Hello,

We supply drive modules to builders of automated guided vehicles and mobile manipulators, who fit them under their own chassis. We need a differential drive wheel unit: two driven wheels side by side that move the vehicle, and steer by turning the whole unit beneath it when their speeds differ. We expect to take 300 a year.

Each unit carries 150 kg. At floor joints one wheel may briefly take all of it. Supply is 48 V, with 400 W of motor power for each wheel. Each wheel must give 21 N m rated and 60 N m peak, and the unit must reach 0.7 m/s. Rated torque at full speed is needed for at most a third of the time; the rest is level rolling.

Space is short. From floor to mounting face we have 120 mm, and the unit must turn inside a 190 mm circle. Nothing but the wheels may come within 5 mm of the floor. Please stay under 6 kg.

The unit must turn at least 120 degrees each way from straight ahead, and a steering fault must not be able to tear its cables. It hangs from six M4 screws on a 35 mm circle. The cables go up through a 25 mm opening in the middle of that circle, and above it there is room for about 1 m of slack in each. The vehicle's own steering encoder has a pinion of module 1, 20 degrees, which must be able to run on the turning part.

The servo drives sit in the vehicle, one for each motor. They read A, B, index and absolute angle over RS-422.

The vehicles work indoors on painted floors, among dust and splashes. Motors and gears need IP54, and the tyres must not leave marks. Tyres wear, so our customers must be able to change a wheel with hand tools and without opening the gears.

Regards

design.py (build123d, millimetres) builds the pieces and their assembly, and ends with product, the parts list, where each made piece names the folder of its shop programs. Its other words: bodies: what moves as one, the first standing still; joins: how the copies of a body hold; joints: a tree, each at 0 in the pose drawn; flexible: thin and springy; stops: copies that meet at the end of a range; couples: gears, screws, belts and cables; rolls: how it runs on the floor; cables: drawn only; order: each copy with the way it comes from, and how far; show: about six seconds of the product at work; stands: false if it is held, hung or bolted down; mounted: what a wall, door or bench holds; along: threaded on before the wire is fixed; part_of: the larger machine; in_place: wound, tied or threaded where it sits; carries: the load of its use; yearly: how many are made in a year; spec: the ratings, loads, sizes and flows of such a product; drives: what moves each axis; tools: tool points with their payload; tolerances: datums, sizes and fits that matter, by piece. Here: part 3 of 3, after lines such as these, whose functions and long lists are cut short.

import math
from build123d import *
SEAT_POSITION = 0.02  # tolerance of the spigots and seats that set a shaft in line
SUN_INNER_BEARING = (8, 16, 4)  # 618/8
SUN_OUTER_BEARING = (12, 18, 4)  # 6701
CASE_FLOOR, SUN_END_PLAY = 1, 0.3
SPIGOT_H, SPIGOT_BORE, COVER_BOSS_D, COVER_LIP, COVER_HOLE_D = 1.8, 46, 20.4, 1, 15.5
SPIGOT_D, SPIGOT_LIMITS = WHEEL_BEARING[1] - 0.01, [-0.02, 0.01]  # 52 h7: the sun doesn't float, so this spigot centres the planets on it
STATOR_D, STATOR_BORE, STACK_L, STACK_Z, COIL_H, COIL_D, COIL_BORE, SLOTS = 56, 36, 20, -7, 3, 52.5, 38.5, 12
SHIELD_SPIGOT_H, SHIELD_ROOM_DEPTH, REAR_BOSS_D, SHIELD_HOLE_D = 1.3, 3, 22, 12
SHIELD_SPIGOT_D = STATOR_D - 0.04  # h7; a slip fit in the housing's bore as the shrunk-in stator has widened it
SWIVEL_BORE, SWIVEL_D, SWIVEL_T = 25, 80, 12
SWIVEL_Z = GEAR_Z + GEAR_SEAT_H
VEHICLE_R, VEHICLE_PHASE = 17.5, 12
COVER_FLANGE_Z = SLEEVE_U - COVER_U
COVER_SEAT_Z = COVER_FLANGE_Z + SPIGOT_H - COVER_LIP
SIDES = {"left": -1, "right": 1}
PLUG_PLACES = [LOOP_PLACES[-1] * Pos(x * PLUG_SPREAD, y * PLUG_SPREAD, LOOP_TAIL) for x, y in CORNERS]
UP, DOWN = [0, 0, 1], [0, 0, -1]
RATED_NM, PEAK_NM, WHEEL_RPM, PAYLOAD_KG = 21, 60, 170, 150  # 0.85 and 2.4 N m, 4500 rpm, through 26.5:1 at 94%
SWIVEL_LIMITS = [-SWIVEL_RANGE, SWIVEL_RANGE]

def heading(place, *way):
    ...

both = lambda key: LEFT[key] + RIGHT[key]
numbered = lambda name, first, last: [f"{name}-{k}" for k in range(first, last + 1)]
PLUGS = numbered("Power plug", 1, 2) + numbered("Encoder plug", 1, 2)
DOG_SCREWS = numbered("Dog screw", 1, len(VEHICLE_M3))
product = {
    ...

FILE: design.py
    "joins": [["Ring gear dowel-1", "Top plate-1", "press"], ["Anchor tie-1", "Cable anchor-1", "tie"], ["Stop dog-1", "Swivel inner ring-1", "glue"], *both("joins")],
    "joints": [{"name": "swivel", "type": "hinge", "on": "vehicle", "moves": "module", "at": [0, 0, SWIVEL_Z + SWIVEL_T / 2], "axis": UP, "range": SWIVEL_LIMITS}, *both("joints")],
    "stops": [{"joint": "swivel", "at": limit, "between": ["Ring gear-1", "Stop dog-1"]} for limit in SWIVEL_LIMITS],
    "couples": both("couples"),
    "drives": both("drives"),
    "tools": [{"on": "Swivel inner ring-1", "at": [0, 0, SWIVEL_Z + SWIVEL_T], "payload_kg": PAYLOAD_KG}],
    # The vehicle holds the battery, the fuses, both servo drives and the stop circuit. On a stop the drives brake, then their 48 V is cut,
    # and a relay that drops out shorts each motor's phases: unpowered, the loaded unit only creeps, under 10 mm/s on a slope of 5%.
    # The motors have no holding brake; a vehicle that parks on slopes needs a spring-applied brake on its load wheels.
    # 48 V rail: one fused servo channel a motor, 11 A rated and 31 A for 3 s, by the 35 A power plug and 3 x 1.5 mm2 cable to the stator's phase leads.
    # 5 V rail: from each servo drive, 0.15 A, by encoder plug and screened 6 x 2 x 0.14 mm2 cable to socket J1 of the encoder board,
    # which sends A, B, index and the absolute angle back on four RS-422 pairs. The ring gear is there for the vehicle's swivel encoder.
    # The sixth pair is the winding's PT1000, by socket J2: the servo drive limits I2t, and cuts the current back from 100 C, which keeps the case under 80 C.
    # All four are PUR robot cables, rated for a twist of 180 degrees a metre. The vehicle leads them up off the bore's edge through a bush in its own plate.
    "cables": both("cables"),
    # Each motor gets its cables and plugs before its cap goes on, and the plugs are passed through plate, ring gear and swivel as these go on;
    # the last step only plugs them into the vehicle
    "order": [
        *both("drive_steps"),
        {"put": ["@left drive"]},
        {"put": ["@right drive"], "from": [0, 1, 0], "travel": 110},
        {"put": numbered("Plate dowel", 1, 4), "from": UP, "travel": 20},
        {"put": ["Top plate-1"], "from": UP, "travel": 30},
        {"put": numbered("Plate screw", 1, 8), "from": UP, "travel": 30},
        {"put": numbered("Lap screw", 1, 4), "from": DOWN, "travel": 30},
        {"put": ["Cable anchor-1"], "from": UP, "travel": 20},
        {"put": numbered("Anchor screw", 1, 2), "from": UP, "travel": 20},
        {"put": ["Anchor tie-1"], "in_place": "tied"},
        {"put": ["Ring gear dowel-1"], "from": UP, "travel": 20},
        {"put": ["Ring gear-1"], "from": UP, "travel": 30},
        {"group": "swivel set", "steps": [{"put": ["Swivel inner ring-1", "Swivel outer ring-1", "Swivel seal-1", "Swivel seal-2"]},
                                          {"put": ["Stop dog-1"], "from": DOWN, "travel": 20}, {"put": DOG_SCREWS, "from": DOWN, "travel": 20}]},
        {"put": ["@swivel set"], "from": UP, "travel": 30},
        {"put": numbered("Swivel screw", 1, 6), "from": UP, "travel": 30},
        *both("wheel_steps"),
        {"put": ["Cable tie-1"], "in_place": "tied"},
        {"put": PLUGS, "from": heading(PLUG_PLACES[0], 0, 0, 1), "travel": 30}],
    "show": [{"move": move, "seconds": seconds} for move, seconds in (({"roll": -200}, 1.3), ({"swivel": 90}, 1), ({"swivel": -90}, 1.5), ({"swivel": 0}, 1), ({"roll": 0}, 1.3))],
    "carries": [{"on": ["Swivel inner ring-1"], "newtons": 10 * PAYLOAD_KG}],
    "stands": False,
    "mounted": ["Swivel inner ring-1"],
    "rolls": {"along": [0, 1, 0], "wheels": [["left wheel", "Tread-1"], ["right wheel", "Tread-2"]]},
    "part_of": "automated guided vehicle",
    "tolerances": {
        "Gear case": {"features": [{"at": [0, 0, CASE_FLOOR + SUN_INNER_BEARING[2] / 2], "size": "H7", "position": SEAT_POSITION}]},
        "Gear cover": {"features": [{"at": [0, 0, COVER_SEAT_Z - SUN_OUTER_BEARING[2] / 2], "size": "H7", "position": SEAT_POSITION},
                                    {"at": [0, SPIGOT_D / 2, COVER_FLANGE_Z + SPIGOT_H / 2], "size": SPIGOT_LIMITS, "position": SEAT_POSITION}]},
        "Motor housing": {"features": [{"at": [0, 0, STACK_Z - STACK_L / 2], "size": "H7", "position": SEAT_POSITION}]},
        "End shield": {"features": [{"at": [0, SHIELD_SPIGOT_D / 2, SHIELD_SPIGOT_H / 2], "size": "h7", "position": SEAT_POSITION}]}},
    # The rated torque at full speed is a traction rating, S3 40% or 15 minutes from cold; rolling on the level takes a twentieth of it.
    # The vehicle takes the swivel's six M4 holes, with 6 to 11 of thread.
    # The metal seams of motors, motor flanges and ring sleeves are shut with flange sealant, and the gears run in grease; neither is drawn
    "spec": {"grams": 4900, "volts": 48, "watts": 800, "ip": 54, "mates": [["Swivel inner ring-1", f"PCD {2 * VEHICLE_R:g}"]],
             "loads": [{"joint": f"{side} wheel", "newton_metres": PEAK_NM} for side in SIDES]},
}
